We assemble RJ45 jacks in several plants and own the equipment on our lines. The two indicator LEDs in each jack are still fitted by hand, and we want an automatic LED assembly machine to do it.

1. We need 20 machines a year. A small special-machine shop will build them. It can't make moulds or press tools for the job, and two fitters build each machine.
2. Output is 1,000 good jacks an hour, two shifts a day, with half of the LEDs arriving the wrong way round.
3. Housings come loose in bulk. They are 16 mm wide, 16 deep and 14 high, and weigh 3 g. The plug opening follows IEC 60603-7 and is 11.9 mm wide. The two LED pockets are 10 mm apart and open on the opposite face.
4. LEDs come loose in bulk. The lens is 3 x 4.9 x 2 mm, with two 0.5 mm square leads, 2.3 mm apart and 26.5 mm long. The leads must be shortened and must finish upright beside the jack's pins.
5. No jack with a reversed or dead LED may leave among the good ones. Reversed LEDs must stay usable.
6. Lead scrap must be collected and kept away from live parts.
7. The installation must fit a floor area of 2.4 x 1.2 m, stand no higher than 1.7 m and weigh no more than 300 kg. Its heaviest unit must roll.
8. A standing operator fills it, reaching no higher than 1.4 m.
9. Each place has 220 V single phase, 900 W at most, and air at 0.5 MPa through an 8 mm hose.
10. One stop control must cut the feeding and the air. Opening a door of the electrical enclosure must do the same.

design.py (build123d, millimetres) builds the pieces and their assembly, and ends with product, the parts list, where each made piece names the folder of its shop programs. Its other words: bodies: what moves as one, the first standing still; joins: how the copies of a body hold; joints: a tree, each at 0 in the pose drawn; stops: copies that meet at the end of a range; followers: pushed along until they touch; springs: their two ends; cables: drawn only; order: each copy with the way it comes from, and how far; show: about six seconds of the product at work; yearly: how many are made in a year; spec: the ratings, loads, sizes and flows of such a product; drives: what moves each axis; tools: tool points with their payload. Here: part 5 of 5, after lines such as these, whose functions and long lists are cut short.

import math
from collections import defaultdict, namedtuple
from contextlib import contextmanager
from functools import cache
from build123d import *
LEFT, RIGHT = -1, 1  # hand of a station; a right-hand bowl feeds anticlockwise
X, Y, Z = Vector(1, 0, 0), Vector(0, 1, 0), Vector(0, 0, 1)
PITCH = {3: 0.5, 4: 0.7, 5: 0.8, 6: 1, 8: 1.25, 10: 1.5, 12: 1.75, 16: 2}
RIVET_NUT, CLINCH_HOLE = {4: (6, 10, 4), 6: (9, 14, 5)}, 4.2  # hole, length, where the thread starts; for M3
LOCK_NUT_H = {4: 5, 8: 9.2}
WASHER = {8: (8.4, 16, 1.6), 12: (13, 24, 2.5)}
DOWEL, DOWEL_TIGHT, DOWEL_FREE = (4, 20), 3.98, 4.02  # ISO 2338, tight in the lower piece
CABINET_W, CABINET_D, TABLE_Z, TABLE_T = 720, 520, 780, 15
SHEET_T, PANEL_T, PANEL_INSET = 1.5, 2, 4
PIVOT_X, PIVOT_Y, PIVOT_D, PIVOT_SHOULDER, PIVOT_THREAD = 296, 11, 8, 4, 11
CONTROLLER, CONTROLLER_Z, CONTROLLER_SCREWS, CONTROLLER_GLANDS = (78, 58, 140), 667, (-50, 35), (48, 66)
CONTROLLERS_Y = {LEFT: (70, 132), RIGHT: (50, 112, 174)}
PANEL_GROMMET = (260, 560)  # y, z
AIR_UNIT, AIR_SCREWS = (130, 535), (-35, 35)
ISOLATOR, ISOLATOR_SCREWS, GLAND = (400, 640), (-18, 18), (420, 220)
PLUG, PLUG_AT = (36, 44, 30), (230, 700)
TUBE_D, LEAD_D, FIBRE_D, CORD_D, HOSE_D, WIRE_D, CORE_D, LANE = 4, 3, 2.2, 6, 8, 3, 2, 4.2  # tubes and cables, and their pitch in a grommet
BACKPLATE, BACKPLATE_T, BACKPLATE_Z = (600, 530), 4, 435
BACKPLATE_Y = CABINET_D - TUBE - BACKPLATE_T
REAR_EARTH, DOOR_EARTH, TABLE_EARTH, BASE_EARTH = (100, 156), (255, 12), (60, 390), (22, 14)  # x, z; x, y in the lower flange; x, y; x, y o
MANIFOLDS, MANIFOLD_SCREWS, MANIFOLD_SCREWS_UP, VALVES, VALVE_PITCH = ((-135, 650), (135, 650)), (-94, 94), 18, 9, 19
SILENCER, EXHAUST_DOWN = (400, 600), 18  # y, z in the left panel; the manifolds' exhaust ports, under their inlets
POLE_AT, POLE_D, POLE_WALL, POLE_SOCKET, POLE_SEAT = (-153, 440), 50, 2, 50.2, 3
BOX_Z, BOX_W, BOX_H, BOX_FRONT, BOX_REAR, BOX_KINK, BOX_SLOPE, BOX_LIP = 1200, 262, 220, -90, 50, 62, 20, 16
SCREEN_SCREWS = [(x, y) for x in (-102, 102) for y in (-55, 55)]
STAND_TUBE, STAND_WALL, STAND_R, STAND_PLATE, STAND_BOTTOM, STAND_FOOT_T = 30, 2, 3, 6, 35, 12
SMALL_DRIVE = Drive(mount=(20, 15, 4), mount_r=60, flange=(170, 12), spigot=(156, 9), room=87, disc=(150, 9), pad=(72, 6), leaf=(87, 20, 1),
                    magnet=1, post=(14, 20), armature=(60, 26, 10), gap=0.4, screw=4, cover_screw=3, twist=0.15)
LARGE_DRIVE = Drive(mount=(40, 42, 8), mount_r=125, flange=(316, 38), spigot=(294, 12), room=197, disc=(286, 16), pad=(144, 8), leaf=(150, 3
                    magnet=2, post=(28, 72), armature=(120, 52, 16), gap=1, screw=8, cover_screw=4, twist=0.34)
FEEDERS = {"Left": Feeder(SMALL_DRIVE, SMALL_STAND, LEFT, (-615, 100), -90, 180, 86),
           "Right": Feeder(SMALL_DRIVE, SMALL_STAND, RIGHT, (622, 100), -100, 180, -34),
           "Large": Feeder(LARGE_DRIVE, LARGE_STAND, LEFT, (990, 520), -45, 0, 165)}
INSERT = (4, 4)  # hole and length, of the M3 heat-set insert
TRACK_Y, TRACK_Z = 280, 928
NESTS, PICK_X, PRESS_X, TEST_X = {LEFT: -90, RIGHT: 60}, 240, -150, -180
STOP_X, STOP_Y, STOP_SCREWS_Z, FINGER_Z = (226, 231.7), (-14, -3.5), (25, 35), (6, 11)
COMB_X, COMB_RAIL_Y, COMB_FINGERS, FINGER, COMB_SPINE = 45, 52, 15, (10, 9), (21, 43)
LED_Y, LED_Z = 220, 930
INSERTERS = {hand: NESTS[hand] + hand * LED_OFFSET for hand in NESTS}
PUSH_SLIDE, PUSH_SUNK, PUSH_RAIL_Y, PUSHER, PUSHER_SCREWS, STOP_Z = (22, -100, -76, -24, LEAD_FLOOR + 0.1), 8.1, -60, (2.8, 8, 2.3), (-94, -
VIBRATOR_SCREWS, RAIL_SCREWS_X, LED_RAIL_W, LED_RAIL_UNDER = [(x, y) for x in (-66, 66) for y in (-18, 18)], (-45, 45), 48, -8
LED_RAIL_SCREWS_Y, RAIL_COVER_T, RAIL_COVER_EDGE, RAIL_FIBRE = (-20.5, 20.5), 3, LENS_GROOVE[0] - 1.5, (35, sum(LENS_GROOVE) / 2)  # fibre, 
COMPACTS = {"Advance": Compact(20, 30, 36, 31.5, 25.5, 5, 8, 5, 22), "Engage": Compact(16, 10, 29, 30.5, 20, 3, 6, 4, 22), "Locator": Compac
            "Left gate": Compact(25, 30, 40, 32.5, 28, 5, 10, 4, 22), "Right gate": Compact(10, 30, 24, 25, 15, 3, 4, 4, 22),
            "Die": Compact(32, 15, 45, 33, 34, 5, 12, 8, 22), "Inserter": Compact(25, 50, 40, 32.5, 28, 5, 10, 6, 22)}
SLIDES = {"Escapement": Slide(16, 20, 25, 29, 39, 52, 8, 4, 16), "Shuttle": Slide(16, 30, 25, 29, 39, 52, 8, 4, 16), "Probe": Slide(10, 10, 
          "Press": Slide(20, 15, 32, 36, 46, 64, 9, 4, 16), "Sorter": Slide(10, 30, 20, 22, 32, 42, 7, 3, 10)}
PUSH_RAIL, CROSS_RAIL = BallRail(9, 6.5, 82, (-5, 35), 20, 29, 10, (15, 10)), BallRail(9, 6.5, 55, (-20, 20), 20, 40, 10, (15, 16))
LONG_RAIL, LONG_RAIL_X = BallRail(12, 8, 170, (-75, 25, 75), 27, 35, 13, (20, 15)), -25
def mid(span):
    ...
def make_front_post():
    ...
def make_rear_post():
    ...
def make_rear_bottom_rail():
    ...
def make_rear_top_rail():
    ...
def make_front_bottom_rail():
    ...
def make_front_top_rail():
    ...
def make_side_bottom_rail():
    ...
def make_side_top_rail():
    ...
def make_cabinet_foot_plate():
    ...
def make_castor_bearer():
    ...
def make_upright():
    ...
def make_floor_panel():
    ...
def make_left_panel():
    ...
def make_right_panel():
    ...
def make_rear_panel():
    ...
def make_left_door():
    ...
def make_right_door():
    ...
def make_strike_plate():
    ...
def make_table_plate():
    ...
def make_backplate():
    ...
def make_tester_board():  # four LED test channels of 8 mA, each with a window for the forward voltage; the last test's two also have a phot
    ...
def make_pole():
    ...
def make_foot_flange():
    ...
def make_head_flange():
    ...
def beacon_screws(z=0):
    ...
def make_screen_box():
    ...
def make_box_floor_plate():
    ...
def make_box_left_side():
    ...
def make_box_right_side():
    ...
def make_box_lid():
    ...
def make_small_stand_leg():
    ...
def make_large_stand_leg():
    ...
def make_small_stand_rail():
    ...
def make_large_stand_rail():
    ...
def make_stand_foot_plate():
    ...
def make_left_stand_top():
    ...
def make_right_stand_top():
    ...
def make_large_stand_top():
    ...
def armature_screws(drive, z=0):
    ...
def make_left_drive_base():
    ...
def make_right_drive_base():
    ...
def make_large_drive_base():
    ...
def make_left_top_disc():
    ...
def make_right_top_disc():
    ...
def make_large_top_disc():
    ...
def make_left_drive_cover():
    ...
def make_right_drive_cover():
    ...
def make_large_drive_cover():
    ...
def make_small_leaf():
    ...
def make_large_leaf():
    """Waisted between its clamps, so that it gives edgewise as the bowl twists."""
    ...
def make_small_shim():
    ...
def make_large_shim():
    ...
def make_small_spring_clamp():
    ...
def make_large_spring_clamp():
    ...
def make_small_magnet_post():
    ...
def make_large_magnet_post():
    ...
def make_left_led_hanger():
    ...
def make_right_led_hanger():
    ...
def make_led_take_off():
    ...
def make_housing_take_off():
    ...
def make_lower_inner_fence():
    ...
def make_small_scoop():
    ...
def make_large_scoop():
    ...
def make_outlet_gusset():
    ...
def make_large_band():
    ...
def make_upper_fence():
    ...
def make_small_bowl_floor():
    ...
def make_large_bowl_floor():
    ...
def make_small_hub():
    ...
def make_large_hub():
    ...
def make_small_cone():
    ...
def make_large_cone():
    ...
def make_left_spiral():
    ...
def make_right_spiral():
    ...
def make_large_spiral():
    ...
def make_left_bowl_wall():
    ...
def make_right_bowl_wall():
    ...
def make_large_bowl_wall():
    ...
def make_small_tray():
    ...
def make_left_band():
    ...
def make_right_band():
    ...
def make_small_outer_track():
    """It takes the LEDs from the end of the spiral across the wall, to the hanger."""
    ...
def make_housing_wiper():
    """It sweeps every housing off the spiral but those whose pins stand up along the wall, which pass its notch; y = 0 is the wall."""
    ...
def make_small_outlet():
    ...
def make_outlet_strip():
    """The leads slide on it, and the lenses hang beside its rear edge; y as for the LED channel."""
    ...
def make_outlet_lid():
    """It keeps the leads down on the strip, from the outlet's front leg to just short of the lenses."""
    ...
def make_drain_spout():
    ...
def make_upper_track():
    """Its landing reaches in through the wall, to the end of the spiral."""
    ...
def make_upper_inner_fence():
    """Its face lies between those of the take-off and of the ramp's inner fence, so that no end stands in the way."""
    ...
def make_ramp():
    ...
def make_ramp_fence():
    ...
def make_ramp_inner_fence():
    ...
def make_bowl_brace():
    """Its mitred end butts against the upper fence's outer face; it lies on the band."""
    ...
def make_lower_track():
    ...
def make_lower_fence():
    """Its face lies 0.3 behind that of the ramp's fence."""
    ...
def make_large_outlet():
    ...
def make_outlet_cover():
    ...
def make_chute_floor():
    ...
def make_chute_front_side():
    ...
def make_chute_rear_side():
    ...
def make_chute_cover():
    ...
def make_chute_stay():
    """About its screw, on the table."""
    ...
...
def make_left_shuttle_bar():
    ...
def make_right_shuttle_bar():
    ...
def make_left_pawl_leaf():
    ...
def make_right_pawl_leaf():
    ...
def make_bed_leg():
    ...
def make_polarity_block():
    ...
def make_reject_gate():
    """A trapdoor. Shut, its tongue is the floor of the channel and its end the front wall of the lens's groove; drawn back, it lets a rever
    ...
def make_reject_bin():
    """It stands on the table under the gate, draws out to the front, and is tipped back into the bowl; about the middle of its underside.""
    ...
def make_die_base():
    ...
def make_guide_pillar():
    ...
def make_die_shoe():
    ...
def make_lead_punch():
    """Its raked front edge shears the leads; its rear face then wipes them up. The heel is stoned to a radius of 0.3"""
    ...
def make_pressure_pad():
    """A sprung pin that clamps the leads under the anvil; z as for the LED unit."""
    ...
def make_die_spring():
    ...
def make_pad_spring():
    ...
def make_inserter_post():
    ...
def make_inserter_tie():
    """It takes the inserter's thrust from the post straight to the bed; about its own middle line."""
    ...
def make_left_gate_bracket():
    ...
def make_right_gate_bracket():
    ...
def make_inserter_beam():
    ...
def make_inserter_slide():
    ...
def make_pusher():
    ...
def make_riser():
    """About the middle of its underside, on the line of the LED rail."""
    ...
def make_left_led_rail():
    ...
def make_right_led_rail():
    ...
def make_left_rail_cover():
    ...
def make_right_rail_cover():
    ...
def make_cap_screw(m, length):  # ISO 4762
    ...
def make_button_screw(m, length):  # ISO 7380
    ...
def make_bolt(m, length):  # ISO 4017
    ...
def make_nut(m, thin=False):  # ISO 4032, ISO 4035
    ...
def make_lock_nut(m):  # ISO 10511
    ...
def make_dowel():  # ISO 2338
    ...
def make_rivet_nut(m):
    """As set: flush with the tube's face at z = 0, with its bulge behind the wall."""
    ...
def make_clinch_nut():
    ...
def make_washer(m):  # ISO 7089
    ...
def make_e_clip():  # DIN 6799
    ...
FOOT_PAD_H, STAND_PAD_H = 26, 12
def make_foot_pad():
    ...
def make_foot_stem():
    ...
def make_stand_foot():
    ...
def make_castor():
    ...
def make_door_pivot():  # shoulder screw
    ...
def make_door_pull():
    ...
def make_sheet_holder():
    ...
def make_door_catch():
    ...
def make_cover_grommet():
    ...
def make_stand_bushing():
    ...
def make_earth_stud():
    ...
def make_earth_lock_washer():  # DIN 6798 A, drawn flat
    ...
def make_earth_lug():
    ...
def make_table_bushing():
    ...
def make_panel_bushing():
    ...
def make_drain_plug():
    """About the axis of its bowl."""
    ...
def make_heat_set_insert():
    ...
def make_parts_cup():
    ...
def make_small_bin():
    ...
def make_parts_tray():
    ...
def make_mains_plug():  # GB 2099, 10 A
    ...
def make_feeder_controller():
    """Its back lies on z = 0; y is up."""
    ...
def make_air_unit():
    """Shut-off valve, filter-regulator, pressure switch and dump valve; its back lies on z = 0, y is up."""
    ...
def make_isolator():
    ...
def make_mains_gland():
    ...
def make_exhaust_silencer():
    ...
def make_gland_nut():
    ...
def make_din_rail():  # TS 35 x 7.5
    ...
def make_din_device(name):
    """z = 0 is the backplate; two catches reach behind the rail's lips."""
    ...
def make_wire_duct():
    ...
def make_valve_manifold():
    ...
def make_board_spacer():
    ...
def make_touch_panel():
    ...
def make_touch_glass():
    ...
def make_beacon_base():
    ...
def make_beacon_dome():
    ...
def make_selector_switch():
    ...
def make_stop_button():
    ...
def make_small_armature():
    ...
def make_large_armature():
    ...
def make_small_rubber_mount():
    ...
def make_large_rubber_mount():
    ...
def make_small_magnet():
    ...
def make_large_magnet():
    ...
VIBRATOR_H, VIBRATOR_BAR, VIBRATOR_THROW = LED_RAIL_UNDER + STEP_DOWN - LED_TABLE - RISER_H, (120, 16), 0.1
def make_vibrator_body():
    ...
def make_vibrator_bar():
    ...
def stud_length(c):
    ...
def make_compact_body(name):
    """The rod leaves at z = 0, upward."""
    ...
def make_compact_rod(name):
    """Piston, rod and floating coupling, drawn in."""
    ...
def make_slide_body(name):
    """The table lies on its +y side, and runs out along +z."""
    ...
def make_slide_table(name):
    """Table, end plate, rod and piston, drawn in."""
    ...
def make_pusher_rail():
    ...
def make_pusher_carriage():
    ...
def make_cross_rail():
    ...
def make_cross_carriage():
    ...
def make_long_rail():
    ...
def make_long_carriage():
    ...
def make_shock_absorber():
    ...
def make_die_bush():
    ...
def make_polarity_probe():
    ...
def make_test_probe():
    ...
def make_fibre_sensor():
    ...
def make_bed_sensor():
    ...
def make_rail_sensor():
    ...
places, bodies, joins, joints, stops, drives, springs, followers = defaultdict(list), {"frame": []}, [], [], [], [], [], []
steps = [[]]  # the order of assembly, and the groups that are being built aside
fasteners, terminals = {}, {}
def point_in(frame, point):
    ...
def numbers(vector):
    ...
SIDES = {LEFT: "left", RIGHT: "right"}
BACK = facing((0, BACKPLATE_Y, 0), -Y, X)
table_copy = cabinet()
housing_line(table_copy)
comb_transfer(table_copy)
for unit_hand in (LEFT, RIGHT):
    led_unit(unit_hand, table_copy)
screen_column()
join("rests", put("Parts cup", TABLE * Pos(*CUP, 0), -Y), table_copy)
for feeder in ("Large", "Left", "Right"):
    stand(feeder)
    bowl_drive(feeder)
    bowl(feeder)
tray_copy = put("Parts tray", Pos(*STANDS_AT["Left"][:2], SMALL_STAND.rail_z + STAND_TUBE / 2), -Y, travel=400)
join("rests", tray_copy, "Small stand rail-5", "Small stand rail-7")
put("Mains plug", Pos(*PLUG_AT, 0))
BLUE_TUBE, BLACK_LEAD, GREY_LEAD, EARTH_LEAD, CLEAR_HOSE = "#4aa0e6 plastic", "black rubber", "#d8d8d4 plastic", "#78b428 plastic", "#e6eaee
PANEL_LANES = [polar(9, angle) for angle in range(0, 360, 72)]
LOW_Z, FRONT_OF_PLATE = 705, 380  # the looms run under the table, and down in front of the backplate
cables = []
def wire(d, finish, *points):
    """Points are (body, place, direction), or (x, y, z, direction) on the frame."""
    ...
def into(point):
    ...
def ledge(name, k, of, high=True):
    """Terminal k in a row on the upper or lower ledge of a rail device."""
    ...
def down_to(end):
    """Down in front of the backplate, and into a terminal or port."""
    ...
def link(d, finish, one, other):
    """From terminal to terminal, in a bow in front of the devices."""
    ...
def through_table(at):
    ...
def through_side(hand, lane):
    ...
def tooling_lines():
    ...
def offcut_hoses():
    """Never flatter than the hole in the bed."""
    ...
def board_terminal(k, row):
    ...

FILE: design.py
def column_lines():
    ends = {"touch panel": ledge("PLC", 21, 24), "beacon": ledge("PLC", 22, 24), "selector switch": ledge("PLC", 23, 24), "stop button": ledge("Safety relay", 0, 3)}
    for (name, end), lane in zip(ends.items(), PANEL_LANES):
        at = Vector(POLE_AT) + lane
        wire(CORD_D if name == "touch panel" else TUBE_D, BLACK_LEAD, terminals[name], (at.X, at.Y, BOX_Z + 10, -Z), *through_table(at), (at.X, FRONT_OF_PLATE + 10, LOW_Z, -Y - Z), *down_to(end))
    for k, side in enumerate(SIDES.values()):
        wire(LEAD_D, GREY_LEAD, terminals[f"{side} door switch"], *down_to(ledge("Safety relay", k + 1, 3)))


def feeder_lines():
    ways = {  # to each controller, from the front
        LEFT: [("left magnet", [(-480, 92, 790, X - Z), (-455, 95, 700, -Z), (-452, 100, 450, -Z), (-445, 75, 375, -Y), (-430, 55, 470, Z)]),
               ("left vibrator", [(-320, 160, 800, -X - Z), (-365, 168, 787, -X), (-395, 180, 720, -Z), (-410, 185, 540, -Z), (-422, 160, 500, -Y)])],
        RIGHT: [("right magnet", [(558, -20, 785, -Y), (565, -75, 765, -Z), (567, -80, 556, -Z), (492, -62, 225, -X), (440, 10, 400, Z)]),
                ("right vibrator", [(295, 165, 800, X - Z), (365, 190, 787, X), (400, 222, 720, -Z), (440, 220, 520, -Z), (440, 160, 450, -Y)]),
                ("large magnet", [(900, 690, 860, -Z), (850, 712, 795, -X), (715, 715, 796, -X), (685, 710, 760, -Z), (650, 520, 470, -Y - Z), (547, 340, 322, -X - Y), (445, 220, 430, Z)])]}
    for hand, loads in ways.items():
        for k, ((name, via), y) in enumerate(zip(loads, CONTROLLERS_Y[hand])):
            supply, output = (("frame", Vector(hand * (CABINET_W / 2 + PANEL_T + x), y, CONTROLLER_Z - CONTROLLER[2] / 2 - 8), -Z) for x in CONTROLLER_GLANDS)
            wire(CORD_D, BLACK_LEAD, *[terminals[key] for key in (name, f"{name} exit") if key in terminals], *via, into(output))
            end = ledge("Terminal strip", k + 3 * (hand == RIGHT), 10)
            wire(CORD_D, BLACK_LEAD, supply, (supply[1].X + hand * 8, (y + PANEL_GROMMET[0]) / 2, 520 + 10 * k, Y), *through_side(hand, k), *down_to(end))

def supply_lines():
    wall, floor = CABINET_W / 2 + PANEL_T, HOSE_D / 2
    (air_y, air_z), (left, z), (right, _) = AIR_UNIT, *MANIFOLDS
    port_y, reach = BACKPLATE_Y - 12.5, 112
    wire(HOSE_D, "#2870dc plastic", (wall + 24, air_y - 42, air_z - 38, -Z), (405, 100, 228, -Z), (370, 115, 50, -X - Z), (290, 220, floor, Y), (290, 640, floor, Y))
    wire(HOSE_D, "#2870dc plastic", (wall + 22, air_y + 65, air_z, Y), *through_side(RIGHT, 3), (310, 400, z - 20, Y), (right + reach, port_y, z, -X))
    wire(HOSE_D, "#2870dc plastic", (right - reach, port_y, z, -X), (left + reach, port_y, z, -X))
    wire(HOSE_D, BLACK_LEAD, (right - reach, port_y, z - EXHAUST_DOWN, -X), (left + reach, port_y, z - EXHAUST_DOWN, -X))
    wire(HOSE_D, BLACK_LEAD, (left - reach, port_y, z - EXHAUST_DOWN, -X), (20 - wall, *SILENCER, -X))
    wire(TUBE_D, GREY_LEAD, (wall + 19, air_y + 37, air_z - 50, -Z), (wall + 30, 230, 490, Y + Z), *through_side(RIGHT, 4), *down_to(ledge("Safety relay", 2, 3, False)))
    wire(HOSE_D, BLACK_LEAD, (PLUG_AT[0], PLUG_AT[1] - PLUG[1] / 2, PLUG[2] / 2, -Y), (400, 580, floor, X - Y), (450, 480, 90, Z), (wall + 30, *GLAND, -X), (wall - 15, *GLAND, -X), (290, GLAND[0] - 10, 420, Z), (wall - 45, ISOLATOR[0], ISOLATOR[1] - 5, X))
    wire(HOSE_D, BLACK_LEAD, (wall - 45, ISOLATOR[0], ISOLATOR[1] + 5, -X), (270, FRONT_OF_PLATE - 20, 520, -Z), *down_to(ledge("Breaker", 0, 1)))
    strip_low = [ledge("Terminal strip", k, 10, False) for k in range(10)]
    for finish, one, other in (("brown plastic", ledge("Breaker", 0, 1, False), ledge("Mains filter", 1, 2, False)), ("brown plastic", ledge("Mains filter", 0, 1), ledge("Contactor", 2, 3)),
                               ("brown plastic", ledge("Mains filter", 0, 2, False), ledge("Power supply", 0, 1, False)), ("brown plastic", ledge("Contactor", 0, 1, False), strip_low[3]),
                               ("blue plastic", ledge("Power supply", 0, 1), ledge("Terminal strip", 6, 10)), ("blue plastic", ledge("Terminal strip", 7, 10), ledge("PLC", 0, 8, False)),
                               ("blue plastic", ledge("Terminal strip", 8, 10), ledge("Safety relay", 0, 3, False)), ("blue plastic", ledge("Safety relay", 1, 3, False), ledge("Contactor", 0, 3)),
                               (GREY_LEAD, ledge("PLC", 1, 8, False), ledge("Terminal strip", 9, 10)), (GREY_LEAD, ledge("PLC", 6, 8, False), ledge("Fibre amplifiers", 0, 1, False)),
                               (GREY_LEAD, ledge("PLC", 7, 8, False), board_terminal(1, -1)), (GREY_LEAD, ledge("PLC", 3, 8, False), ledge("Safety relay", 2, 3, False))):
        link(CORD_D - 1, finish, one, other)
    wire(WIRE_D, EARTH_LEAD, (wall - 8, *GLAND, -X), (300, GLAND[0] - 10, GLAND[1], -X), (200, 330, 240, -X), *down_to(strip_low[5]))  # the cord's earth core
    link(WIRE_D, EARTH_LEAD, strip_low[6], ledge("Mains filter", 1, 3, False))
    link(WIRE_D, EARTH_LEAD, strip_low[9], terminals["backplate earth"])
    under_plate = BACKPLATE_Z - BACKPLATE[1] / 2 - 14
    for k, name, via in ((0, "left door", [(-PIVOT_X + 20, 50, 230, Y), (-PIVOT_X, 160, 200, Y)]), (1, "left panel", []), (2, "table", []),
                         (4, "rear panel", [(REAR_EARTH[0], 430, under_plate, -Y), (0, 370, 240, Z - X)]), (7, "right door", [(PIVOT_X - 20, 50, 230, Y), (PIVOT_X, 160, 200, Y), (200, 340, 260, -X)]), (8, "right panel", [])):
        wire(WIRE_D, EARTH_LEAD, terminals[f"{name} earth"], *via, *down_to(strip_low[k]))
    for name in map(str.lower, FEEDERS):  # the earth core of the magnet's cord, and the lead past the rubber mounts to the stand
        wire(CORE_D, EARTH_LEAD, terminals[f"{name} drive earth"], into(terminals[f"{name} magnet"]))
        wire(WIRE_D, EARTH_LEAD, terminals[f"{name} stand earth"], terminals[f"{name} bond in"], terminals[f"{name} bond out"], into(terminals[f"{name} drive earth"]))
    for k, (x, _) in enumerate(MANIFOLDS):
        link(HOSE_D, GREY_LEAD, ledge("PLC", 18 + 2 * k, 24), ("frame", point_in(BACK, (x + 76 * (1 - 2 * k), z - 55, 52)), -Y))


# Rails
#   220 V 50 Hz, 10 A: cord 3 x 1.5 mm2, gland, isolator, C10 breaker with 30 mA trip, filter; the cord's earth core to the terminal strip, and from there to the filter, the backplate, the table, all three panels and both doors
#   220 V switched, 4 A: filter, contactor, terminal strip, five feeder controllers (5 x 0.75 mm2 each: live, neutral, earth and the stop input from the PLC)
#   24 V, 4.2 A: power supply, terminal strip; PLC 0.5 A, valves 1.9 A, touch panel 0.2 A, fibre amplifiers 0.3 A, beacon 0.1 A, safety relay, contactor and dump valve 0.4 A, tester board 0.05 A
#   air 0.5 MPa: 8 mm hose, air unit, both manifolds; their exhaust is piped out to a silencer in the left panel
# Drives
#   18 cylinders: one 5/2 valve each, on a PLC output by its manifold's 12-core cable; two 4 mm tubes to the throttles
#   3 bowl magnets (0.5, 0.5 and 2.4 A) and 2 linear feeders (0.1 A): one 3 A controller each, 3 x 0.75 mm2, with earth to the drive's base and on to its stand
# Inputs, 51 of 56
#   36 reed switches: one 4-core lead a cylinder, to the PLC
#   8 fibre heads: twin fibres to the amplifiers, whose outputs go to the PLC
#   polarity and test probes: to the tester board, whose four transistor outputs go to the PLC
#   2 more fibre heads, behind the lenses at the last test: to photodiodes on the tester board, which there passes an LED only if it also lights
#   touch panel, selector switch, beacon: down the pole to the PLC
#   pressure switch and the safety relay's state: to the PLC, which passes the selector switch's reset back to the relay
#   stop button and door switches: to the safety relay, which drops the contactor (all feeders) and the dump valve (all cylinders)
tooling_lines()
column_lines()
feeder_lines()
supply_lines()
offcut_hoses()


# ---------------------------------------------------------------- materials and catalogue names

S235, DC01, STAINLESS, ALUMINIUM, C45, O1 = "mild steel S235", "steel DC01", "stainless steel 304", "aluminium 6061-T6", "steel C45", "tool steel O1"
GREY, BLUE, GREEN, BLACK = "#9a9a9e paint", "#1446d2 paint", "#123c2c paint", "#1e1e20 paint"
MADE = [  # material, finish, pieces
    (S235, GREY, ["Front post", "Rear post", "Front top rail", "Front bottom rail", "Rear top rail", "Rear bottom rail", "Side top rail", "Side bottom rail", "Cabinet foot plate", "Castor bearer", "Upright",
                  "Small stand leg", "Large stand leg", "Small stand rail", "Large stand rail", "Stand foot plate", "Left stand top", "Right stand top", "Large stand top"]),
    (S235, BLUE, ["Box floor plate"]),
    (DC01, GREY, ["Floor panel", "Left panel", "Right panel", "Rear panel"]),
    (DC01, BLUE, ["Left door", "Right door", "Strike plate", "Screen box", "Box left side", "Box right side", "Box lid"]),
    (DC01, "#e6e4dc paint", ["Left drive cover", "Right drive cover"]),
    (DC01, "#46b482 paint", ["Large drive cover"]),
    (S235, "chrome", ["Table plate"]),
    (S235, "zinc steel", ["Backplate", "Small spring clamp", "Large spring clamp"]),
    ("cast iron", BLACK, ["Left drive base", "Right drive base", "Large drive base"]),
    ("aluminium A356", "aluminium", ["Left top disc", "Right top disc", "Large top disc"]),
    ("spring steel", "blackened steel", ["Small leaf", "Large leaf", "Left pawl leaf", "Right pawl leaf", "Left check leaf", "Right check leaf", "Die spring", "Pad spring"]),
    ("brass C260", "brass", ["Small shim", "Large shim"]),
    (STAINLESS, GREEN, ["Small bowl floor", "Small hub", "Small cone", "Left spiral", "Right spiral", "Left bowl wall", "Right bowl wall", "Small tray"]),
    (STAINLESS, BLUE, ["Left band", "Right band", "Outlet gusset", "Drain spout", "Large band", "Upper fence", "Large bowl floor"]),
    (STAINLESS, "stainless steel", ["Pole", "Foot flange", "Head flange", "Small outer track", "LED take-off", "Housing wiper", "Small outlet", "Large hub", "Large cone", "Large spiral", "Large bowl wall", "Upper track", "Ramp", "Ramp fence", "Bowl brace",
                                    "Lower track", "Lower fence", "Large outlet", "Outlet cover", "Chute floor", "Chute front side", "Chute rear side", "Chute cover", "Chute stay", "Output chute", "Sorter foot",
                                    "Output foot", "Outlet strip", "Outlet lid", "Left LED rail", "Right LED rail", "Left rail cover", "Right rail cover", "Track cover", "Check bar",
                                    "Small scoop", "Large scoop", "Housing take-off", "Upper inner fence", "Ramp inner fence", "Lower inner fence"]),
    (ALUMINIUM, "aluminium", ["Entry post", "Press post", "End post", "Locator yoke", "Escapement post", "Comb end post", "Comb cylinder post", "Comb beam", "Comb saddle", "Engage bracket", "Comb carrier",
                              "Left shuttle bar", "Right shuttle bar", "Bed leg", "Die base", "Inserter post", "Left gate bracket", "Right gate bracket", "Inserter beam", "Inserter slide", "Riser",
                              "Small magnet post", "Large magnet post"]),
    (C45, "nickel steel", ["Housing track", "Left LED bed", "Right LED bed", "Die shoe", "Locator head", "Comb", "Escapement arm", "Stop blade", "Reject gate", "Funnel guide"]),
    (C45, "blackened steel", ["Cover bridge", "Press ram", "Test ram", "Inserter tie"]),
    (O1, "steel", ["Seating punch", "Hold down plate", "Lead punch", "Pusher", "Locator pin"]),
    ("stainless steel 303", "stainless steel", ["Pressure pad"]),
    ("hardened shaft steel", "steel", ["Guide pillar"]),
    ("acetal (POM)", "black plastic", ["Test block", "Polarity block", "Test cover"]),
    ("PA12", "#c4c8bc plastic", ["Left LED hanger", "Right LED hanger"]),
    ("PA12", "dark grey plastic", ["Reject bin"]),
    ("FR4", "green plastic", ["Tester board"])]
pieces = {name: {"folder": name.lower().replace(" ", "_").replace("-", "_"), "material": material, "finish": finish} for material, finish, names in MADE for name in names}
for name in ("Left band", "Right band"):
    pieces[name]["inside"] = GREEN
for name in ("Large band", "Upper fence"):
    pieces[name]["inside"] = "stainless steel"
for name in ("Left pawl leaf", "Right pawl leaf", "Left check leaf", "Right check leaf"):
    pieces[name]["flexible"] = True


def threads(m, points, way, depth, male=False, pitch=None):
    return [{"male": male, "d": m, "pitch": pitch or PITCH[m], "from": numbers(Vector(q)), "to": numbers(Vector(q) + way * depth)} for q in points]


def bought(name, label, finish, grams=None, threaded=None, material=None):
    pieces[name] = {"bought": label, "finish": finish, **{key: value for key, value in (("grams", grams), ("threads", threaded), ("material", material)) if value}}


ORIGIN = [(0, 0, 0)]
for name, label in fasteners.items():
    bought(name, label, "zinc steel" if name.startswith(("Bolt", "Button")) else "blackened steel")
for size in (4, 5, 12, 16):
    bought(f"Nut M{size}", f"ISO4032 M{size}", "zinc steel")
for size in LOCK_NUT_H:
    bought(f"Lock nut M{size}", f"ISO10511 M{size}", "zinc steel")
for size, (_, length, plain) in RIVET_NUT.items():
    bought(f"Rivet nut M{size}", f"knurled blind rivet nut M{size} with flush head, for a 3 mm wall", "zinc steel", None, threads(size, [(0, 0, -plain)], -Z, length - plain), "steel")
    pieces[f"Rivet nut M{size}"]["set"] = True
bought("Dowel", f"ISO2338 {DOWEL[0]}x{DOWEL[1]}", "steel")
bought("Heat-set insert", f"INSERT M3x{INSERT[1]}", "brass")
bought("Clinch nut", "CLINCH M3", "zinc steel")
for size in (8, 16):
    bought(f"Nut M{size}x1", f"ISO4035 M{size}x1", "zinc steel")
for size in WASHER:
    bought(f"Washer M{size}", f"ISO7089 M{size}", "zinc steel")
bought("Door washer", "NYLON M8", "white plastic")
bought("E-clip", "DIN6799 2.3", "blackened steel")
bought("Mains gland", "GLAND M16", "black plastic")
bought("Gland nut", "lock nut M16 x 1.5 for a cable gland", "black plastic", 2, threads(16, ORIGIN, Z, 5, pitch=1.5), "PA6")
bought("Foot pad", "levelling foot 76 with M16 x 95 stem", "black plastic", 90, material="PA6-GF30")
bought("Foot stem", "levelling foot 76 with M16 x 95 stem", "zinc steel", 175, threads(16, [(0, 0, FOOT_PAD_H + 10)], Z, 95, True), "steel")
bought("Stand foot", "steel levelling foot 60 with M12 stem", "#a09c84 steel", 200, threads(12, [(0, 0, STAND_PAD_H)], Z, 58, True), "steel")
bought("Castor", "swivel castor 63 with M10 stem", "dark grey plastic", 280, threads(10, ORIGIN, Z, 12, True), "steel")
bought("Door pivot", "shoulder screw 8 x 4, M6, with locking patch", "zinc steel", 8, threads(6, ORIGIN, -Z, PIVOT_THREAD, True), "steel")
bought("Door pull", "snap-in flush pull 42 x 114", "#c8c8cc plastic", 25, material="ABS")
bought("Sheet holder", "self-adhesive A4 document holder", "#dcdae4 plastic", 110, material="PVC")
bought("Door catch", "magnetic door catch with safety reed contact, 24 V", "white plastic", 25, material="ABS")
bought("Table bushing", "cable grommet 34 for a 15 mm plate, with a membrane that seals round each line, IP54", "black rubber", 6, material="rubber")
bought("Panel bushing", "cable grommet 34 for a 2 mm panel, with a strain relief insert that grips each cord, IP54", "black rubber", 8, material="rubber")
bought("Stand bushing", "snap bushing 7 for a 6 mm plate, bore 4", "black plastic", 0.4, material="PA6")
bought("Cover grommet", "snap-in strain relief grommet 9 for a 6 mm cord and a 1 mm panel, holds 100 N", "black plastic", 0.8, material="PA6")
bought("Drain plug", "rectangular rubber plug 20 x 10", "black rubber", 2, material="rubber")
bought("Exhaust silencer", "bulkhead silencer M16 x 1.5 with an 8 mm push-in port", "black plastic", 15, threads(16, ORIGIN, -Z, 8, True, 1.5), "PA6")
bought("Earth stud", "STUD M5x12", "zinc steel")
bought("Earth lock washer", "serrated lock washer DIN 6798 A 5.3", "zinc steel", 0.2, material="steel")
bought("Earth lug", "angled crimp ring terminal M5 for the earth wire, 2.5 mm2", "zinc steel", 1, material="copper")
bought("Parts cup", "parts cup 94 x 87", "#1e3ce6 plastic", 120, material="PP")
bought("Parts tray", "parts tray 250 x 340 x 30", "#1e3ce6 plastic", 220, material="PP")
bought("Mains plug", "mains plug GB 2099, 250 V 10 A, on its cord", "black plastic", 45, material="PVC")
bought("Small bin", "parts bin 56 x 56 x 60", "dark grey plastic", 28, material="PP")
bought("Feeder controller", "vibratory feeder controller 220 V 3 A, variable frequency 40 to 120 Hz, with fuse and stop input", BLACK, 600, threads(4, [(0, z) for z in CONTROLLER_SCREWS], Z, 8), "aluminium")
bought("Air unit", "air service unit G1/4: shut-off, filter-regulator, pressure switch, 24 V dump valve", "dark grey paint", 520, threads(4, [(y, 0) for y in AIR_SCREWS], Z, 8), "aluminium")
bought("Isolator", "rotary mains isolator 2-pole 250 V 20 A", "dark grey plastic", 90, threads(4, [(0, z) for z in ISOLATOR_SCREWS], Z, 7), "PA6 V0")
bought("DIN rail", "DIN rail TS 35 x 7.5, 400 long", "zinc steel", 135, material="steel")
bought("Wire duct", "slotted wire duct 25 x 40", "grey plastic", 110, material="PVC")
bought("Valve manifold", "manifold with nine 5/2 solenoid valves, 24 V 2.5 W each", "aluminium", 1700, material="aluminium")
bought("Board spacer", "nylon spacer 6 x 3.2 x 8", "white plastic", 0.2, material="PA6")
for name, label, grams in (("PLC", "PLC 24 V with 56 inputs and 32 transistor outputs", 900), ("Safety relay", "two-channel safety relay 24 V", 190), ("Fibre amplifiers", "bank of eight fibre amplifiers 24 V", 240),
                           ("Power supply", "power supply 220 V to 24 V 100 W, rail mounted", 420), ("Terminal strip", "terminal block of 20 poles, 2.5 mm2, with earth terminals, rail mounted", 200),
                           ("Contactor", "contactor 24 V coil, 9 A", 330), ("Mains filter", "mains filter 250 V 10 A, rail mounted", 200), ("Breaker", "circuit breaker 2-pole C10 with 30 mA residual current trip", 220)):
    bought(name, label + ", finger-safe terminals IP20", "light grey plastic", grams, material="PC-ABS V0")
bought("Touch panel", "7 inch touch panel 24 V 5 W", "#3c3c46 plastic", 600, threads(3, SCREEN_SCREWS, Z, 5.2), "PC-ABS V0")
bought("Touch glass", "7 inch touch panel 24 V 5 W", "#b4c8f0 plastic", 35, material="glass")
bought("Beacon base", "red beacon 24 V 2 W", "#dcdcd8 plastic", 110, threads(4, beacon_screws(), Z, 8), "ABS")
bought("Beacon dome", "red beacon 24 V 2 W", "#f03c32 plastic", 30, material="PC")
bought("Selector switch", "selector switch 16 mm, 24 V", "black plastic", 15, threads(16, ORIGIN, -Z, 14, True, 1), "PA6 V0")
bought("Stop button", "latching stop button 16 mm with two break contacts, 24 V", "#a02820 plastic", 18, threads(16, ORIGIN, -Z, 14, True, 1), "PA6 V0")
for size, d, grams, power in (("Small", SMALL_DRIVE, (14, 520), 110), ("Large", LARGE_DRIVE, (110, 4400), 520)):
    across, high, m = d.mount
    bought(f"{size} rubber mount", f"rubber mount {across} x {high} with two M{m} studs, 45 Shore", "black rubber", grams[0], threads(m, ORIGIN, -Z, STAND_PLATE + 1.25 * m, True) + threads(m, [(0, 0, high)], Z, 2 * m, True), "rubber NR")
    label = f"vibrator solenoid actuator EI-{57 * d.magnet}, coil and armature, 220 V {power} VA"
    bought(f"{size} magnet", label, "dark grey paint", grams[1], material="steel")
    bought(f"{size} armature", label, "steel", None, threads(d.screw, armature_screws(d), Z, d.armature[2]), "steel")
bought("Vibrator body", "linear feeder with solenoid actuator, 220 V 20 VA", BLACK, 1700, material="steel")
bought("Vibrator bar", "linear feeder with solenoid actuator, 220 V 20 VA", "#6e6e78 paint", 280, threads(3, [(x, y, VIBRATOR_H) for x in RAIL_SCREWS_X for y in LED_RAIL_SCREWS_Y], -Z, 8), "aluminium")
for name, c in COMPACTS.items():
    label = f"compact air cylinder {c.bore} x {c.stroke} with throttles, reed switches" + " and floating coupling" * (c.reach > 15)
    bought(f"{name} cylinder", label, "aluminium", material="aluminium")
    bought(f"{name} rod", label, "steel", None, threads(c.stud, [(0, 0, c.reach)], Z, stud_length(c), True), "steel")
for name, s in SLIDES.items():
    label = f"air slide cylinder {s.bore} x {s.stroke} with ball rail, throttles and reed switches"
    tapped = threads(s.screw, [(x, s.height, z) for x, z in slide_table_holes(s)], -Y, 7.5) + threads(s.screw, [(x, y, slide_length(s) + 1) for x, y in slide_plate_holes(s)], Z, s.plate)
    bought(f"{name} cylinder", label, "aluminium", material="aluminium")
    bought(f"{name} table", label, "aluminium", None, tapped, "aluminium")
for name, rail in (("Pusher", PUSH_RAIL), ("Cross", CROSS_RAIL), ("Long", LONG_RAIL)):
    label = f"miniature ball rail slide MGN{rail.w}{'H' if rail is CROSS_RAIL else 'C'}, {rail.length} long"
    bought(f"{name} rail", label, "steel", material="steel")
    bought(f"{name} carriage", label, "steel", None, threads(3, [(u, v, rail.top) for u, v in carriage_holes(rail)], -Z, 4.5), "steel")
bought("Shock absorber", "shock absorber M8 x 1, 6 mm stroke", "blackened steel", 12, threads(8, [(0, 0, 3)], Z, 39, True, 1), "steel")
bought("Die bush", "sintered bronze bush 10 x 14 x 18", "bronze", material="sintered bronze")
bought("Polarity probe", "spring contact probe 1.4 x 34 with press ring, cup tip, 2.5 travel", "brass", 0.3, material="brass")
bought("Test probe", "spring contact probe 1.4 x 20 with press ring, 2 mm crown head, 2.5 travel", "brass", 0.2, material="brass")
bought("Fibre sensor", "reflective fibre head M3, short", "steel", 1, threads(3, ORIGIN, -Z, 3, True), "steel")
bought("Bed sensor", "reflective fibre head M3 x 15", "steel", 1.5, threads(3, ORIGIN, -Z, 14.5, True), "steel")
bought("Rail sensor", "reflective fibre head M3 x 8", "steel", 1.2, threads(3, ORIGIN, -Z, 7.5, True), "steel")


def both(**moves):
    return {f"{side} {name.replace('_', ' ')}": value for name, value in moves.items() for side in SIDES.values()}


# Half of the LEDs come reversed and go back into their bowl by the reject bin, so a housing waits 2.7 steps for two good ones: 20 jacks a minute.
# The large bowl conveys about 200 mm/s and its wiper passes one housing in 24: up to 31 a minute.
# The probes hold the first LED while the pawls go back; the sorter is set before a jack comes over it.
CYCLE = [({"comb engage": 10, "sorter": 30} | both(shuttle=-30), 0.6), ({"escapement": 20} | both(polarity_head=10), 0.4), ({"comb advance": 30} | both(shuttle=0), 0.6),
         ({"escapement": 0} | both(polarity_head=0, locator=10), 0.4), ({"comb engage": 0} | both(die=15, gate=-30), 0.5),
         ({"comb advance": 0, "seating press": -15, "light test": -10} | both(inserter=50, die=0, gate=0), 0.9), ({"seating press": 0, "light test": 0, "sorter": 0} | both(inserter=0), 0.8), (both(locator=0), 0.3)]
FEED = [({f"{name.lower()} bowl": way * f.drive.twist for name, f in FEEDERS.items()} | both(rail=way * VIBRATOR_THROW), 0.2) for way in (1, -1, 0)]

if __name__ == "__main__":
    assembly = Compound(children=[
        places["Front bottom rail"][0] * make_front_bottom_rail(),  # Front bottom rail-1
        *[place * make_front_post() for place in places["Front post"]],  # Front post
        places["Front top rail"][0] * make_front_top_rail(),  # Front top rail-1
        *[place * make_side_bottom_rail() for place in places["Side bottom rail"]],  # Side bottom rail
        *[place * make_side_top_rail() for place in places["Side top rail"]],  # Side top rail
        *[place * make_rear_post() for place in places["Rear post"]],  # Rear post
        places["Rear bottom rail"][0] * make_rear_bottom_rail(),  # Rear bottom rail-1
        places["Rear top rail"][0] * make_rear_top_rail(),  # Rear top rail-1
        *[place * make_cabinet_foot_plate() for place in places["Cabinet foot plate"]],  # Cabinet foot plate
        *[place * make_castor_bearer() for place in places["Castor bearer"]],  # Castor bearer
        *[place * make_upright() for place in places["Upright"]],  # Upright
        places["Floor panel"][0] * make_floor_panel(),  # Floor panel-1
        *[place * make_rivet_nut(4) for place in places["Rivet nut M4"]],  # Rivet nut M4
        *[place * make_rivet_nut(6) for place in places["Rivet nut M6"]],  # Rivet nut M6
        *[place * make_foot_pad() for place in places["Foot pad"]],  # Foot pad
        *[place * make_foot_stem() for place in places["Foot stem"]],  # Foot stem
        *[place * make_castor() for place in places["Castor"]],  # Castor
        *[place * make_small_bin() for place in places["Small bin"]],  # Small bin
        places["Backplate"][0] * make_backplate(),  # Backplate-1
        *[place * make_earth_stud() for place in places["Earth stud"]],  # Earth stud
        *[place * make_earth_lock_washer() for place in places["Earth lock washer"]],  # Earth lock washer
        *[place * make_earth_lug() for place in places["Earth lug"]],  # Earth lug
        *[place * make_din_rail() for place in places["DIN rail"]],  # DIN rail
        *[place * make_wire_duct() for place in places["Wire duct"]],  # Wire duct
        *[place * make_valve_manifold() for place in places["Valve manifold"]],  # Valve manifold
        places["PLC"][0] * make_din_device("PLC"),  # PLC-1
        places["Safety relay"][0] * make_din_device("Safety relay"),  # Safety relay-1
        places["Fibre amplifiers"][0] * make_din_device("Fibre amplifiers"),  # Fibre amplifiers-1
        places["Power supply"][0] * make_din_device("Power supply"),  # Power supply-1
        places["Terminal strip"][0] * make_din_device("Terminal strip"),  # Terminal strip-1
        places["Contactor"][0] * make_din_device("Contactor"),  # Contactor-1
        places["Mains filter"][0] * make_din_device("Mains filter"),  # Mains filter-1
        places["Breaker"][0] * make_din_device("Breaker"),  # Breaker-1
        *[place * make_board_spacer() for place in places["Board spacer"]],  # Board spacer
        places["Tester board"][0] * make_tester_board(),  # Tester board-1
        *[place * make_door_catch() for place in places["Door catch"]],  # Door catch
        *[place * make_washer(8) for place in places["Door washer"]],  # Door washer
        places["Left door"][0] * make_left_door(),  # Left door-1
        *[place * make_strike_plate() for place in places["Strike plate"]],  # Strike plate
        *[place * make_door_pull() for place in places["Door pull"]],  # Door pull
        places["Sheet holder"][0] * make_sheet_holder(),  # Sheet holder-1
        *[place * make_door_pivot() for place in places["Door pivot"]],  # Door pivot
        places["Right door"][0] * make_right_door(),  # Right door-1
        places["Left panel"][0] * make_left_panel(),  # Left panel-1
        *[place * make_feeder_controller() for place in places["Feeder controller"]],  # Feeder controller
        *[place * make_panel_bushing() for place in places["Panel bushing"]],  # Panel bushing
        places["Right panel"][0] * make_right_panel(),  # Right panel-1
        places["Air unit"][0] * make_air_unit(),  # Air unit-1
        places["Isolator"][0] * make_isolator(),  # Isolator-1
        places["Mains gland"][0] * make_mains_gland(),  # Mains gland-1
        places["Exhaust silencer"][0] * make_exhaust_silencer(),  # Exhaust silencer-1
        *[place * make_gland_nut() for place in places["Gland nut"]],  # Gland nut
        places["Rear panel"][0] * make_rear_panel(),  # Rear panel-1
        places["Table plate"][0] * make_table_plate(),  # Table plate-1
        *[place * make_table_bushing() for place in places["Table bushing"]],  # Table bushing
        places["End post"][0] * make_end_post(),  # End post-1
        *[place * make_slide_body("Probe") for place in places["Probe cylinder"]],  # Probe cylinder
        *[place * make_slide_table("Probe") for place in places["Probe table"]],  # Probe table
        places["Sorter cylinder"][0] * make_slide_body("Sorter"),  # Sorter cylinder-1
        places["Sorter table"][0] * make_slide_table("Sorter"),  # Sorter table-1
        places["Press post"][0] * make_press_post(),  # Press post-1
        places["Press cylinder"][0] * make_slide_body("Press"),  # Press cylinder-1
        places["Press table"][0] * make_slide_table("Press"),  # Press table-1
        places["Entry post"][0] * make_entry_post(),  # Entry post-1
        places["Housing track"][0] * make_housing_track(),  # Housing track-1
        *[place * make_locator_head() for place in places["Locator head"]],  # Locator head
        *[place * make_locator_pin() for place in places["Locator pin"]],  # Locator pin
        *[place * make_locator_yoke() for place in places["Locator yoke"]],  # Locator yoke
        *[place * make_compact_body("Locator") for place in places["Locator cylinder"]],  # Locator cylinder
        *[place * make_compact_rod("Locator") for place in places["Locator rod"]],  # Locator rod
        *[place * make_funnel_guide() for place in places["Funnel guide"]],  # Funnel guide
        places["Track cover"][0] * make_track_cover(),  # Track cover-1
        *[place * make_cover_bridge() for place in places["Cover bridge"]],  # Cover bridge
        *[place * make_fibre_sensor() for place in places["Fibre sensor"]],  # Fibre sensor
        places["Chute floor"][0] * make_chute_floor(),  # Chute floor-1
        places["Chute rear side"][0] * make_chute_rear_side(),  # Chute rear side-1
        places["Chute front side"][0] * make_chute_front_side(),  # Chute front side-1
        places["Chute stay"][0] * make_chute_stay(),  # Chute stay-1
        places["Chute cover"][0] * make_chute_cover(),  # Chute cover-1
        places["Press ram"][0] * make_press_ram(),  # Press ram-1
        places["Seating punch"][0] * make_seating_punch(),  # Seating punch-1
        places["Test ram"][0] * make_test_ram(),  # Test ram-1
        places["Test block"][0] * make_test_block(),  # Test block-1
        *[place * make_test_probe() for place in places["Test probe"]],  # Test probe
        places["Output foot"][0] * make_output_foot(),  # Output foot-1
        *[place * make_output_chute() for place in places["Output chute"]],  # Output chute
        places["Sorter foot"][0] * make_sorter_foot(),  # Sorter foot-1
        places["Comb beam"][0] * make_comb_beam(),  # Comb beam-1
        places["Long rail"][0] * make_long_rail(),  # Long rail-1
        *[place * make_long_carriage() for place in places["Long carriage"]],  # Long carriage
        places["Comb saddle"][0] * make_comb_saddle(),  # Comb saddle-1
        *[place * make_cross_rail() for place in places["Cross rail"]],  # Cross rail
        *[place * make_cross_carriage() for place in places["Cross carriage"]],  # Cross carriage
        places["Comb carrier"][0] * make_comb_carrier(),  # Comb carrier-1
        places["Engage bracket"][0] * make_engage_bracket(),  # Engage bracket-1
        places["Comb end post"][0] * make_comb_end_post(),  # Comb end post-1
        *[place * make_shock_absorber() for place in places["Shock absorber"]],  # Shock absorber
        places["Comb cylinder post"][0] * make_comb_cylinder_post(),  # Comb cylinder post-1
        places["Advance cylinder"][0] * make_compact_body("Advance"),  # Advance cylinder-1
        places["Advance rod"][0] * make_compact_rod("Advance"),  # Advance rod-1
        places["Engage cylinder"][0] * make_compact_body("Engage"),  # Engage cylinder-1
        places["Engage rod"][0] * make_compact_rod("Engage"),  # Engage rod-1
        places["Comb"][0] * make_comb(),  # Comb-1
        places["Escapement post"][0] * make_escapement_post(),  # Escapement post-1
        places["Escapement cylinder"][0] * make_slide_body("Escapement"),  # Escapement cylinder-1
        places["Escapement table"][0] * make_slide_table("Escapement"),  # Escapement table-1
        places["Escapement arm"][0] * make_escapement_arm(),  # Escapement arm-1
        places["Stop blade"][0] * make_stop_blade(),  # Stop blade-1
        *[place * make_die_base() for place in places["Die base"]],  # Die base
        *[place * make_compact_body("Die") for place in places["Die cylinder"]],  # Die cylinder
        *[place * make_compact_rod("Die") for place in places["Die rod"]],  # Die rod
        *[place * make_die_shoe() for place in places["Die shoe"]],  # Die shoe
        *[place * make_die_bush() for place in places["Die bush"]],  # Die bush
        *[place * make_lead_punch() for place in places["Lead punch"]],  # Lead punch
        *[place * make_pad_spring() for place in places["Pad spring"]],  # Pad spring
        *[place * make_pressure_pad() for place in places["Pressure pad"]],  # Pressure pad
        *[place * make_e_clip() for place in places["E-clip"]],  # E-clip
        *[place * make_guide_pillar() for place in places["Guide pillar"]],  # Guide pillar
        *[place * make_die_spring() for place in places["Die spring"]],  # Die spring
        *[place * make_bed_leg() for place in places["Bed leg"]],  # Bed leg
        *[place * make_polarity_block() for place in places["Polarity block"]],  # Polarity block
        *[place * make_polarity_probe() for place in places["Polarity probe"]],  # Polarity probe
        *[place * make_dowel() for place in places["Dowel"]],  # Dowel
        *[place * make_inserter_tie() for place in places["Inserter tie"]],  # Inserter tie
        *[place * make_reject_bin() for place in places["Reject bin"]],  # Reject bin
        places["Left LED bed"][0] * make_left_led_bed(),  # Left LED bed-1
        *[place * make_bed_sensor() for place in places["Bed sensor"]],  # Bed sensor
        *[place * make_rail_sensor() for place in places["Rail sensor"]],  # Rail sensor
        *[place * make_reject_gate() for place in places["Reject gate"]],  # Reject gate
        *[place * make_hold_down_plate() for place in places["Hold down plate"]],  # Hold down plate
        *[place * make_test_cover() for place in places["Test cover"]],  # Test cover
        *[place * make_check_bar() for place in places["Check bar"]],  # Check bar
        places["Left check leaf"][0] * make_left_check_leaf(),  # Left check leaf-1
        *[place * make_riser() for place in places["Riser"]],  # Riser
        *[place * make_vibrator_body() for place in places["Vibrator body"]],  # Vibrator body
        *[place * make_vibrator_bar() for place in places["Vibrator bar"]],  # Vibrator bar
        places["Left LED rail"][0] * make_left_led_rail(),  # Left LED rail-1
        places["Left rail cover"][0] * make_left_rail_cover(),  # Left rail cover-1
        *[place * make_slide_body("Shuttle") for place in places["Shuttle cylinder"]],  # Shuttle cylinder
        *[place * make_slide_table("Shuttle") for place in places["Shuttle table"]],  # Shuttle table
        places["Left shuttle bar"][0] * make_left_shuttle_bar(),  # Left shuttle bar-1
        places["Left pawl leaf"][0] * make_left_pawl_leaf(),  # Left pawl leaf-1
        *[place * make_inserter_beam() for place in places["Inserter beam"]],  # Inserter beam
        *[place * make_pusher_rail() for place in places["Pusher rail"]],  # Pusher rail
        *[place * make_pusher_carriage() for place in places["Pusher carriage"]],  # Pusher carriage
        *[place * make_inserter_slide() for place in places["Inserter slide"]],  # Inserter slide
        *[place * make_pusher() for place in places["Pusher"]],  # Pusher
        *[place * make_inserter_post() for place in places["Inserter post"]],  # Inserter post
        places["Left gate bracket"][0] * make_left_gate_bracket(),  # Left gate bracket-1
        *[place * make_compact_body("Inserter") for place in places["Inserter cylinder"]],  # Inserter cylinder
        *[place * make_compact_rod("Inserter") for place in places["Inserter rod"]],  # Inserter rod
        places["Left gate cylinder"][0] * make_compact_body("Left gate"),  # Left gate cylinder-1
        places["Left gate rod"][0] * make_compact_rod("Left gate"),  # Left gate rod-1
        places["Right LED bed"][0] * make_right_led_bed(),  # Right LED bed-1
        places["Right check leaf"][0] * make_right_check_leaf(),  # Right check leaf-1
        places["Right LED rail"][0] * make_right_led_rail(),  # Right LED rail-1
        places["Right rail cover"][0] * make_right_rail_cover(),  # Right rail cover-1
        places["Right shuttle bar"][0] * make_right_shuttle_bar(),  # Right shuttle bar-1
        places["Right pawl leaf"][0] * make_right_pawl_leaf(),  # Right pawl leaf-1
        places["Right gate bracket"][0] * make_right_gate_bracket(),  # Right gate bracket-1

        places["Right gate cylinder"][0] * make_compact_body("Right gate"),  # Right gate cylinder-1
        places["Right gate rod"][0] * make_compact_rod("Right gate"),  # Right gate rod-1
        places["Foot flange"][0] * make_foot_flange(),  # Foot flange-1
        places["Pole"][0] * make_pole(),  # Pole-1
        places["Head flange"][0] * make_head_flange(),  # Head flange-1
        places["Screen box"][0] * make_screen_box(),  # Screen box-1
        *[place * make_clinch_nut() for place in places["Clinch nut"]],  # Clinch nut
        places["Box floor plate"][0] * make_box_floor_plate(),  # Box floor plate-1
        places["Box left side"][0] * make_box_left_side(),  # Box left side-1
        places["Box right side"][0] * make_box_right_side(),  # Box right side-1
        places["Beacon base"][0] * make_beacon_base(),  # Beacon base-1
        places["Beacon dome"][0] * make_beacon_dome(),  # Beacon dome-1
        places["Selector switch"][0] * make_selector_switch(),  # Selector switch-1
        places["Stop button"][0] * make_stop_button(),  # Stop button-1
        places["Touch panel"][0] * make_touch_panel(),  # Touch panel-1
        places["Touch glass"][0] * make_touch_glass(),  # Touch glass-1
        places["Box lid"][0] * make_box_lid(),  # Box lid-1
        places["Parts cup"][0] * make_parts_cup(),  # Parts cup-1
        places["Large stand top"][0] * make_large_stand_top(),  # Large stand top-1
        *[place * make_large_stand_leg() for place in places["Large stand leg"]],  # Large stand leg
        *[place * make_large_stand_rail() for place in places["Large stand rail"]],  # Large stand rail
        *[place * make_stand_foot_plate() for place in places["Stand foot plate"]],  # Stand foot plate
        *[place * make_stand_foot() for place in places["Stand foot"]],  # Stand foot
        places["Large drive base"][0] * make_large_drive_base(),  # Large drive base-1
        *[place * make_large_rubber_mount() for place in places["Large rubber mount"]],  # Large rubber mount
        *[place * make_large_magnet_post() for place in places["Large magnet post"]],  # Large magnet post
        places["Large magnet"][0] * make_large_magnet(),  # Large magnet-1
        places["Large armature"][0] * make_large_armature(),  # Large armature-1
        *[place * make_large_leaf() for place in places["Large leaf"]],  # Large leaf
        *[place * make_large_shim() for place in places["Large shim"]],  # Large shim
        *[place * make_large_spring_clamp() for place in places["Large spring clamp"]],  # Large spring clamp
        places["Large top disc"][0] * make_large_top_disc(),  # Large top disc-1
        places["Large drive cover"][0] * make_large_drive_cover(),  # Large drive cover-1
        *[place * make_cover_grommet() for place in places["Cover grommet"]],  # Cover grommet
        *[place * make_stand_bushing() for place in places["Stand bushing"]],  # Stand bushing
        *[place * make_lock_nut(8) for place in places["Lock nut M8"]],  # Lock nut M8
        places["Large bowl floor"][0] * make_large_bowl_floor(),  # Large bowl floor-1
        places["Large hub"][0] * make_large_hub(),  # Large hub-1
        places["Large cone"][0] * make_large_cone(),  # Large cone-1
        places["Large bowl wall"][0] * make_large_bowl_wall(),  # Large bowl wall-1
        places["Large spiral"][0] * make_large_spiral(),  # Large spiral-1
        places["Housing wiper"][0] * make_housing_wiper(),  # Housing wiper-1
        places["Large band"][0] * make_large_band(),  # Large band-1
        places["Lower track"][0] * make_lower_track(),  # Lower track-1
        places["Lower fence"][0] * make_lower_fence(),  # Lower fence-1
        places["Large outlet"][0] * make_large_outlet(),  # Large outlet-1
        places["Outlet cover"][0] * make_outlet_cover(),  # Outlet cover-1
        places["Upper track"][0] * make_upper_track(),  # Upper track-1
        places["Upper fence"][0] * make_upper_fence(),  # Upper fence-1
        places["Bowl brace"][0] * make_bowl_brace(),  # Bowl brace-1
        places["Ramp"][0] * make_ramp(),  # Ramp-1
        places["Ramp fence"][0] * make_ramp_fence(),  # Ramp fence-1
        places["Ramp inner fence"][0] * make_ramp_inner_fence(),  # Ramp inner fence-1
        places["Upper inner fence"][0] * make_upper_inner_fence(),  # Upper inner fence-1
        places["Lower inner fence"][0] * make_lower_inner_fence(),  # Lower inner fence-1
        places["Housing take-off"][0] * make_housing_take_off(),  # Housing take-off-1
        places["Large scoop"][0] * make_large_scoop(),  # Large scoop-1
        places["Left stand top"][0] * make_left_stand_top(),  # Left stand top-1
        *[place * make_small_stand_leg() for place in places["Small stand leg"]],  # Small stand leg
        *[place * make_small_stand_rail() for place in places["Small stand rail"]],  # Small stand rail
        places["Left drive base"][0] * make_left_drive_base(),  # Left drive base-1
        *[place * make_small_rubber_mount() for place in places["Small rubber mount"]],  # Small rubber mount
        *[place * make_small_magnet_post() for place in places["Small magnet post"]],  # Small magnet post
        *[place * make_small_magnet() for place in places["Small magnet"]],  # Small magnet
        *[place * make_small_armature() for place in places["Small armature"]],  # Small armature
        *[place * make_small_leaf() for place in places["Small leaf"]],  # Small leaf
        *[place * make_small_shim() for place in places["Small shim"]],  # Small shim
        *[place * make_small_spring_clamp() for place in places["Small spring clamp"]],  # Small spring clamp
        places["Left top disc"][0] * make_left_top_disc(),  # Left top disc-1
        places["Left drive cover"][0] * make_left_drive_cover(),  # Left drive cover-1
        *[place * make_lock_nut(4) for place in places["Lock nut M4"]],  # Lock nut M4
        *[place * make_small_bowl_floor() for place in places["Small bowl floor"]],  # Small bowl floor
        *[place * make_small_hub() for place in places["Small hub"]],  # Small hub
        *[place * make_small_cone() for place in places["Small cone"]],  # Small cone
        places["Left bowl wall"][0] * make_left_bowl_wall(),  # Left bowl wall-1
        places["Left spiral"][0] * make_left_spiral(),  # Left spiral-1
        *[place * make_small_tray() for place in places["Small tray"]],  # Small tray
        *[place * make_small_outer_track() for place in places["Small outer track"]],  # Small outer track
        *[place * make_led_take_off() for place in places["LED take-off"]],  # LED take-off
        *[place * make_small_scoop() for place in places["Small scoop"]],  # Small scoop
        *[place * make_outlet_strip() for place in places["Outlet strip"]],  # Outlet strip
        *[place * make_outlet_lid() for place in places["Outlet lid"]],  # Outlet lid
        places["Left LED hanger"][0] * make_left_led_hanger(),  # Left LED hanger-1
        places["Right LED hanger"][0] * make_right_led_hanger(),  # Right LED hanger-1
        *[place * make_heat_set_insert() for place in places["Heat-set insert"]],  # Heat-set insert
        places["Left band"][0] * make_left_band(),  # Left band-1
        *[place * make_small_outlet() for place in places["Small outlet"]],  # Small outlet
        *[place * make_outlet_gusset() for place in places["Outlet gusset"]],  # Outlet gusset
        places["Right stand top"][0] * make_right_stand_top(),  # Right stand top-1
        places["Right drive base"][0] * make_right_drive_base(),  # Right drive base-1
        places["Right top disc"][0] * make_right_top_disc(),  # Right top disc-1
        places["Right drive cover"][0] * make_right_drive_cover(),  # Right drive cover-1
        places["Right bowl wall"][0] * make_right_bowl_wall(),  # Right bowl wall-1
        places["Right spiral"][0] * make_right_spiral(),  # Right spiral-1
        places["Right band"][0] * make_right_band(),  # Right band-1
        places["Drain spout"][0] * make_drain_spout(),  # Drain spout-1
        places["Drain plug"][0] * make_drain_plug(),  # Drain plug-1
        places["Parts tray"][0] * make_parts_tray(),  # Parts tray-1
        places["Mains plug"][0] * make_mains_plug(),  # Mains plug-1
        *[place * make_bolt(4, 12) for place in places["Bolt M4x12"]],  # Bolt M4x12
        *[place * make_bolt(8, 20) for place in places["Bolt M8x20"]],  # Bolt M8x20
        *[place * make_bolt(12, 35) for place in places["Bolt M12x35"]],  # Bolt M12x35
        *[place * make_button_screw(3, 6) for place in places["Button screw M3x6"]],  # Button screw M3x6
        *[place * make_button_screw(3, 8) for place in places["Button screw M3x8"]],  # Button screw M3x8
        *[place * make_button_screw(3, 12) for place in places["Button screw M3x12"]],  # Button screw M3x12
        *[place * make_button_screw(4, 6) for place in places["Button screw M4x6"]],  # Button screw M4x6
        *[place * make_button_screw(4, 8) for place in places["Button screw M4x8"]],  # Button screw M4x8
        *[place * make_button_screw(4, 12) for place in places["Button screw M4x12"]],  # Button screw M4x12
        *[place * make_cap_screw(3, 6) for place in places["Cap screw M3x6"]],  # Cap screw M3x6
        *[place * make_cap_screw(3, 8) for place in places["Cap screw M3x8"]],  # Cap screw M3x8
        *[place * make_cap_screw(3, 10) for place in places["Cap screw M3x10"]],  # Cap screw M3x10
        *[place * make_cap_screw(3, 12) for place in places["Cap screw M3x12"]],  # Cap screw M3x12
        *[place * make_cap_screw(3, 14) for place in places["Cap screw M3x14"]],  # Cap screw M3x14
        *[place * make_cap_screw(3, 16) for place in places["Cap screw M3x16"]],  # Cap screw M3x16
        *[place * make_cap_screw(3, 20) for place in places["Cap screw M3x20"]],  # Cap screw M3x20
        *[place * make_cap_screw(3, 25) for place in places["Cap screw M3x25"]],  # Cap screw M3x25
        *[place * make_cap_screw(3, 40) for place in places["Cap screw M3x40"]],  # Cap screw M3x40
        *[place * make_cap_screw(3, 45) for place in places["Cap screw M3x45"]],  # Cap screw M3x45
        *[place * make_cap_screw(3, 60) for place in places["Cap screw M3x60"]],  # Cap screw M3x60
        *[place * make_cap_screw(4, 8) for place in places["Cap screw M4x8"]],  # Cap screw M4x8
        *[place * make_cap_screw(4, 10) for place in places["Cap screw M4x10"]],  # Cap screw M4x10
        *[place * make_cap_screw(4, 12) for place in places["Cap screw M4x12"]],  # Cap screw M4x12
        *[place * make_cap_screw(4, 16) for place in places["Cap screw M4x16"]],  # Cap screw M4x16
        *[place * make_cap_screw(4, 20) for place in places["Cap screw M4x20"]],  # Cap screw M4x20
        *[place * make_cap_screw(4, 30) for place in places["Cap screw M4x30"]],  # Cap screw M4x30
        *[place * make_cap_screw(4, 35) for place in places["Cap screw M4x35"]],  # Cap screw M4x35
        *[place * make_cap_screw(5, 10) for place in places["Cap screw M5x10"]],  # Cap screw M5x10
        *[place * make_cap_screw(5, 12) for place in places["Cap screw M5x12"]],  # Cap screw M5x12
        *[place * make_cap_screw(5, 16) for place in places["Cap screw M5x16"]],  # Cap screw M5x16
        *[place * make_cap_screw(5, 20) for place in places["Cap screw M5x20"]],  # Cap screw M5x20
        *[place * make_cap_screw(5, 50) for place in places["Cap screw M5x50"]],  # Cap screw M5x50
        *[place * make_cap_screw(5, 60) for place in places["Cap screw M5x60"]],  # Cap screw M5x60
        *[place * make_cap_screw(5, 90) for place in places["Cap screw M5x90"]],  # Cap screw M5x90
        *[place * make_cap_screw(6, 12) for place in places["Cap screw M6x12"]],  # Cap screw M6x12
        *[place * make_cap_screw(6, 16) for place in places["Cap screw M6x16"]],  # Cap screw M6x16
        *[place * make_cap_screw(6, 25) for place in places["Cap screw M6x25"]],  # Cap screw M6x25
        *[place * make_cap_screw(6, 60) for place in places["Cap screw M6x60"]],  # Cap screw M6x60
        *[place * make_cap_screw(8, 25) for place in places["Cap screw M8x25"]],  # Cap screw M8x25
        *[place * make_cap_screw(8, 100) for place in places["Cap screw M8x100"]],  # Cap screw M8x100
        places["Cap screw M12x50"][0] * make_cap_screw(12, 50),  # Cap screw M12x50-1
        *[place * make_nut(4) for place in places["Nut M4"]],  # Nut M4
        *[place * make_nut(5) for place in places["Nut M5"]],  # Nut M5
        *[place * make_nut(8, thin=True) for place in places["Nut M8x1"]],  # Nut M8x1
        *[place * make_nut(12) for place in places["Nut M12"]],  # Nut M12
        *[place * make_nut(16) for place in places["Nut M16"]],  # Nut M16
        *[place * make_nut(16, thin=True) for place in places["Nut M16x1"]],  # Nut M16x1
        *[place * make_washer(8) for place in places["Washer M8"]],  # Washer M8
        places["Washer M12"][0] * make_washer(12),  # Washer M12-1
    ])

product = {
    "name": "Automatic LED insertion machine for RJ45 jacks",
    "yearly": 20,
    "pieces": pieces,
    "bodies": bodies,
    "joins": joins,
    "joints": joints,
    "stops": stops,
    "followers": followers,
    "springs": springs,
    "drives": drives,
    "cables": cables,
    "order": steps[0],
    "tools": [{"on": "Comb-1", "at": [NESTS[RIGHT], TRACK_Y + FINGER[1], TRACK_Z + mid(FINGER_Z)], "payload_kg": 0.05}]
             + [{"on": f"Pusher-{k + 1}", "at": [x, LED_Y + PUSHER[2], LED_Z + 2], "payload_kg": 0.001} for k, x in enumerate(INSERTERS.values())],
    "show": [{"move": move, "seconds": seconds} for move, seconds in FEED + CYCLE],
    "spec": {"grams": 260000, "volts": 220, "watts": 900},
}
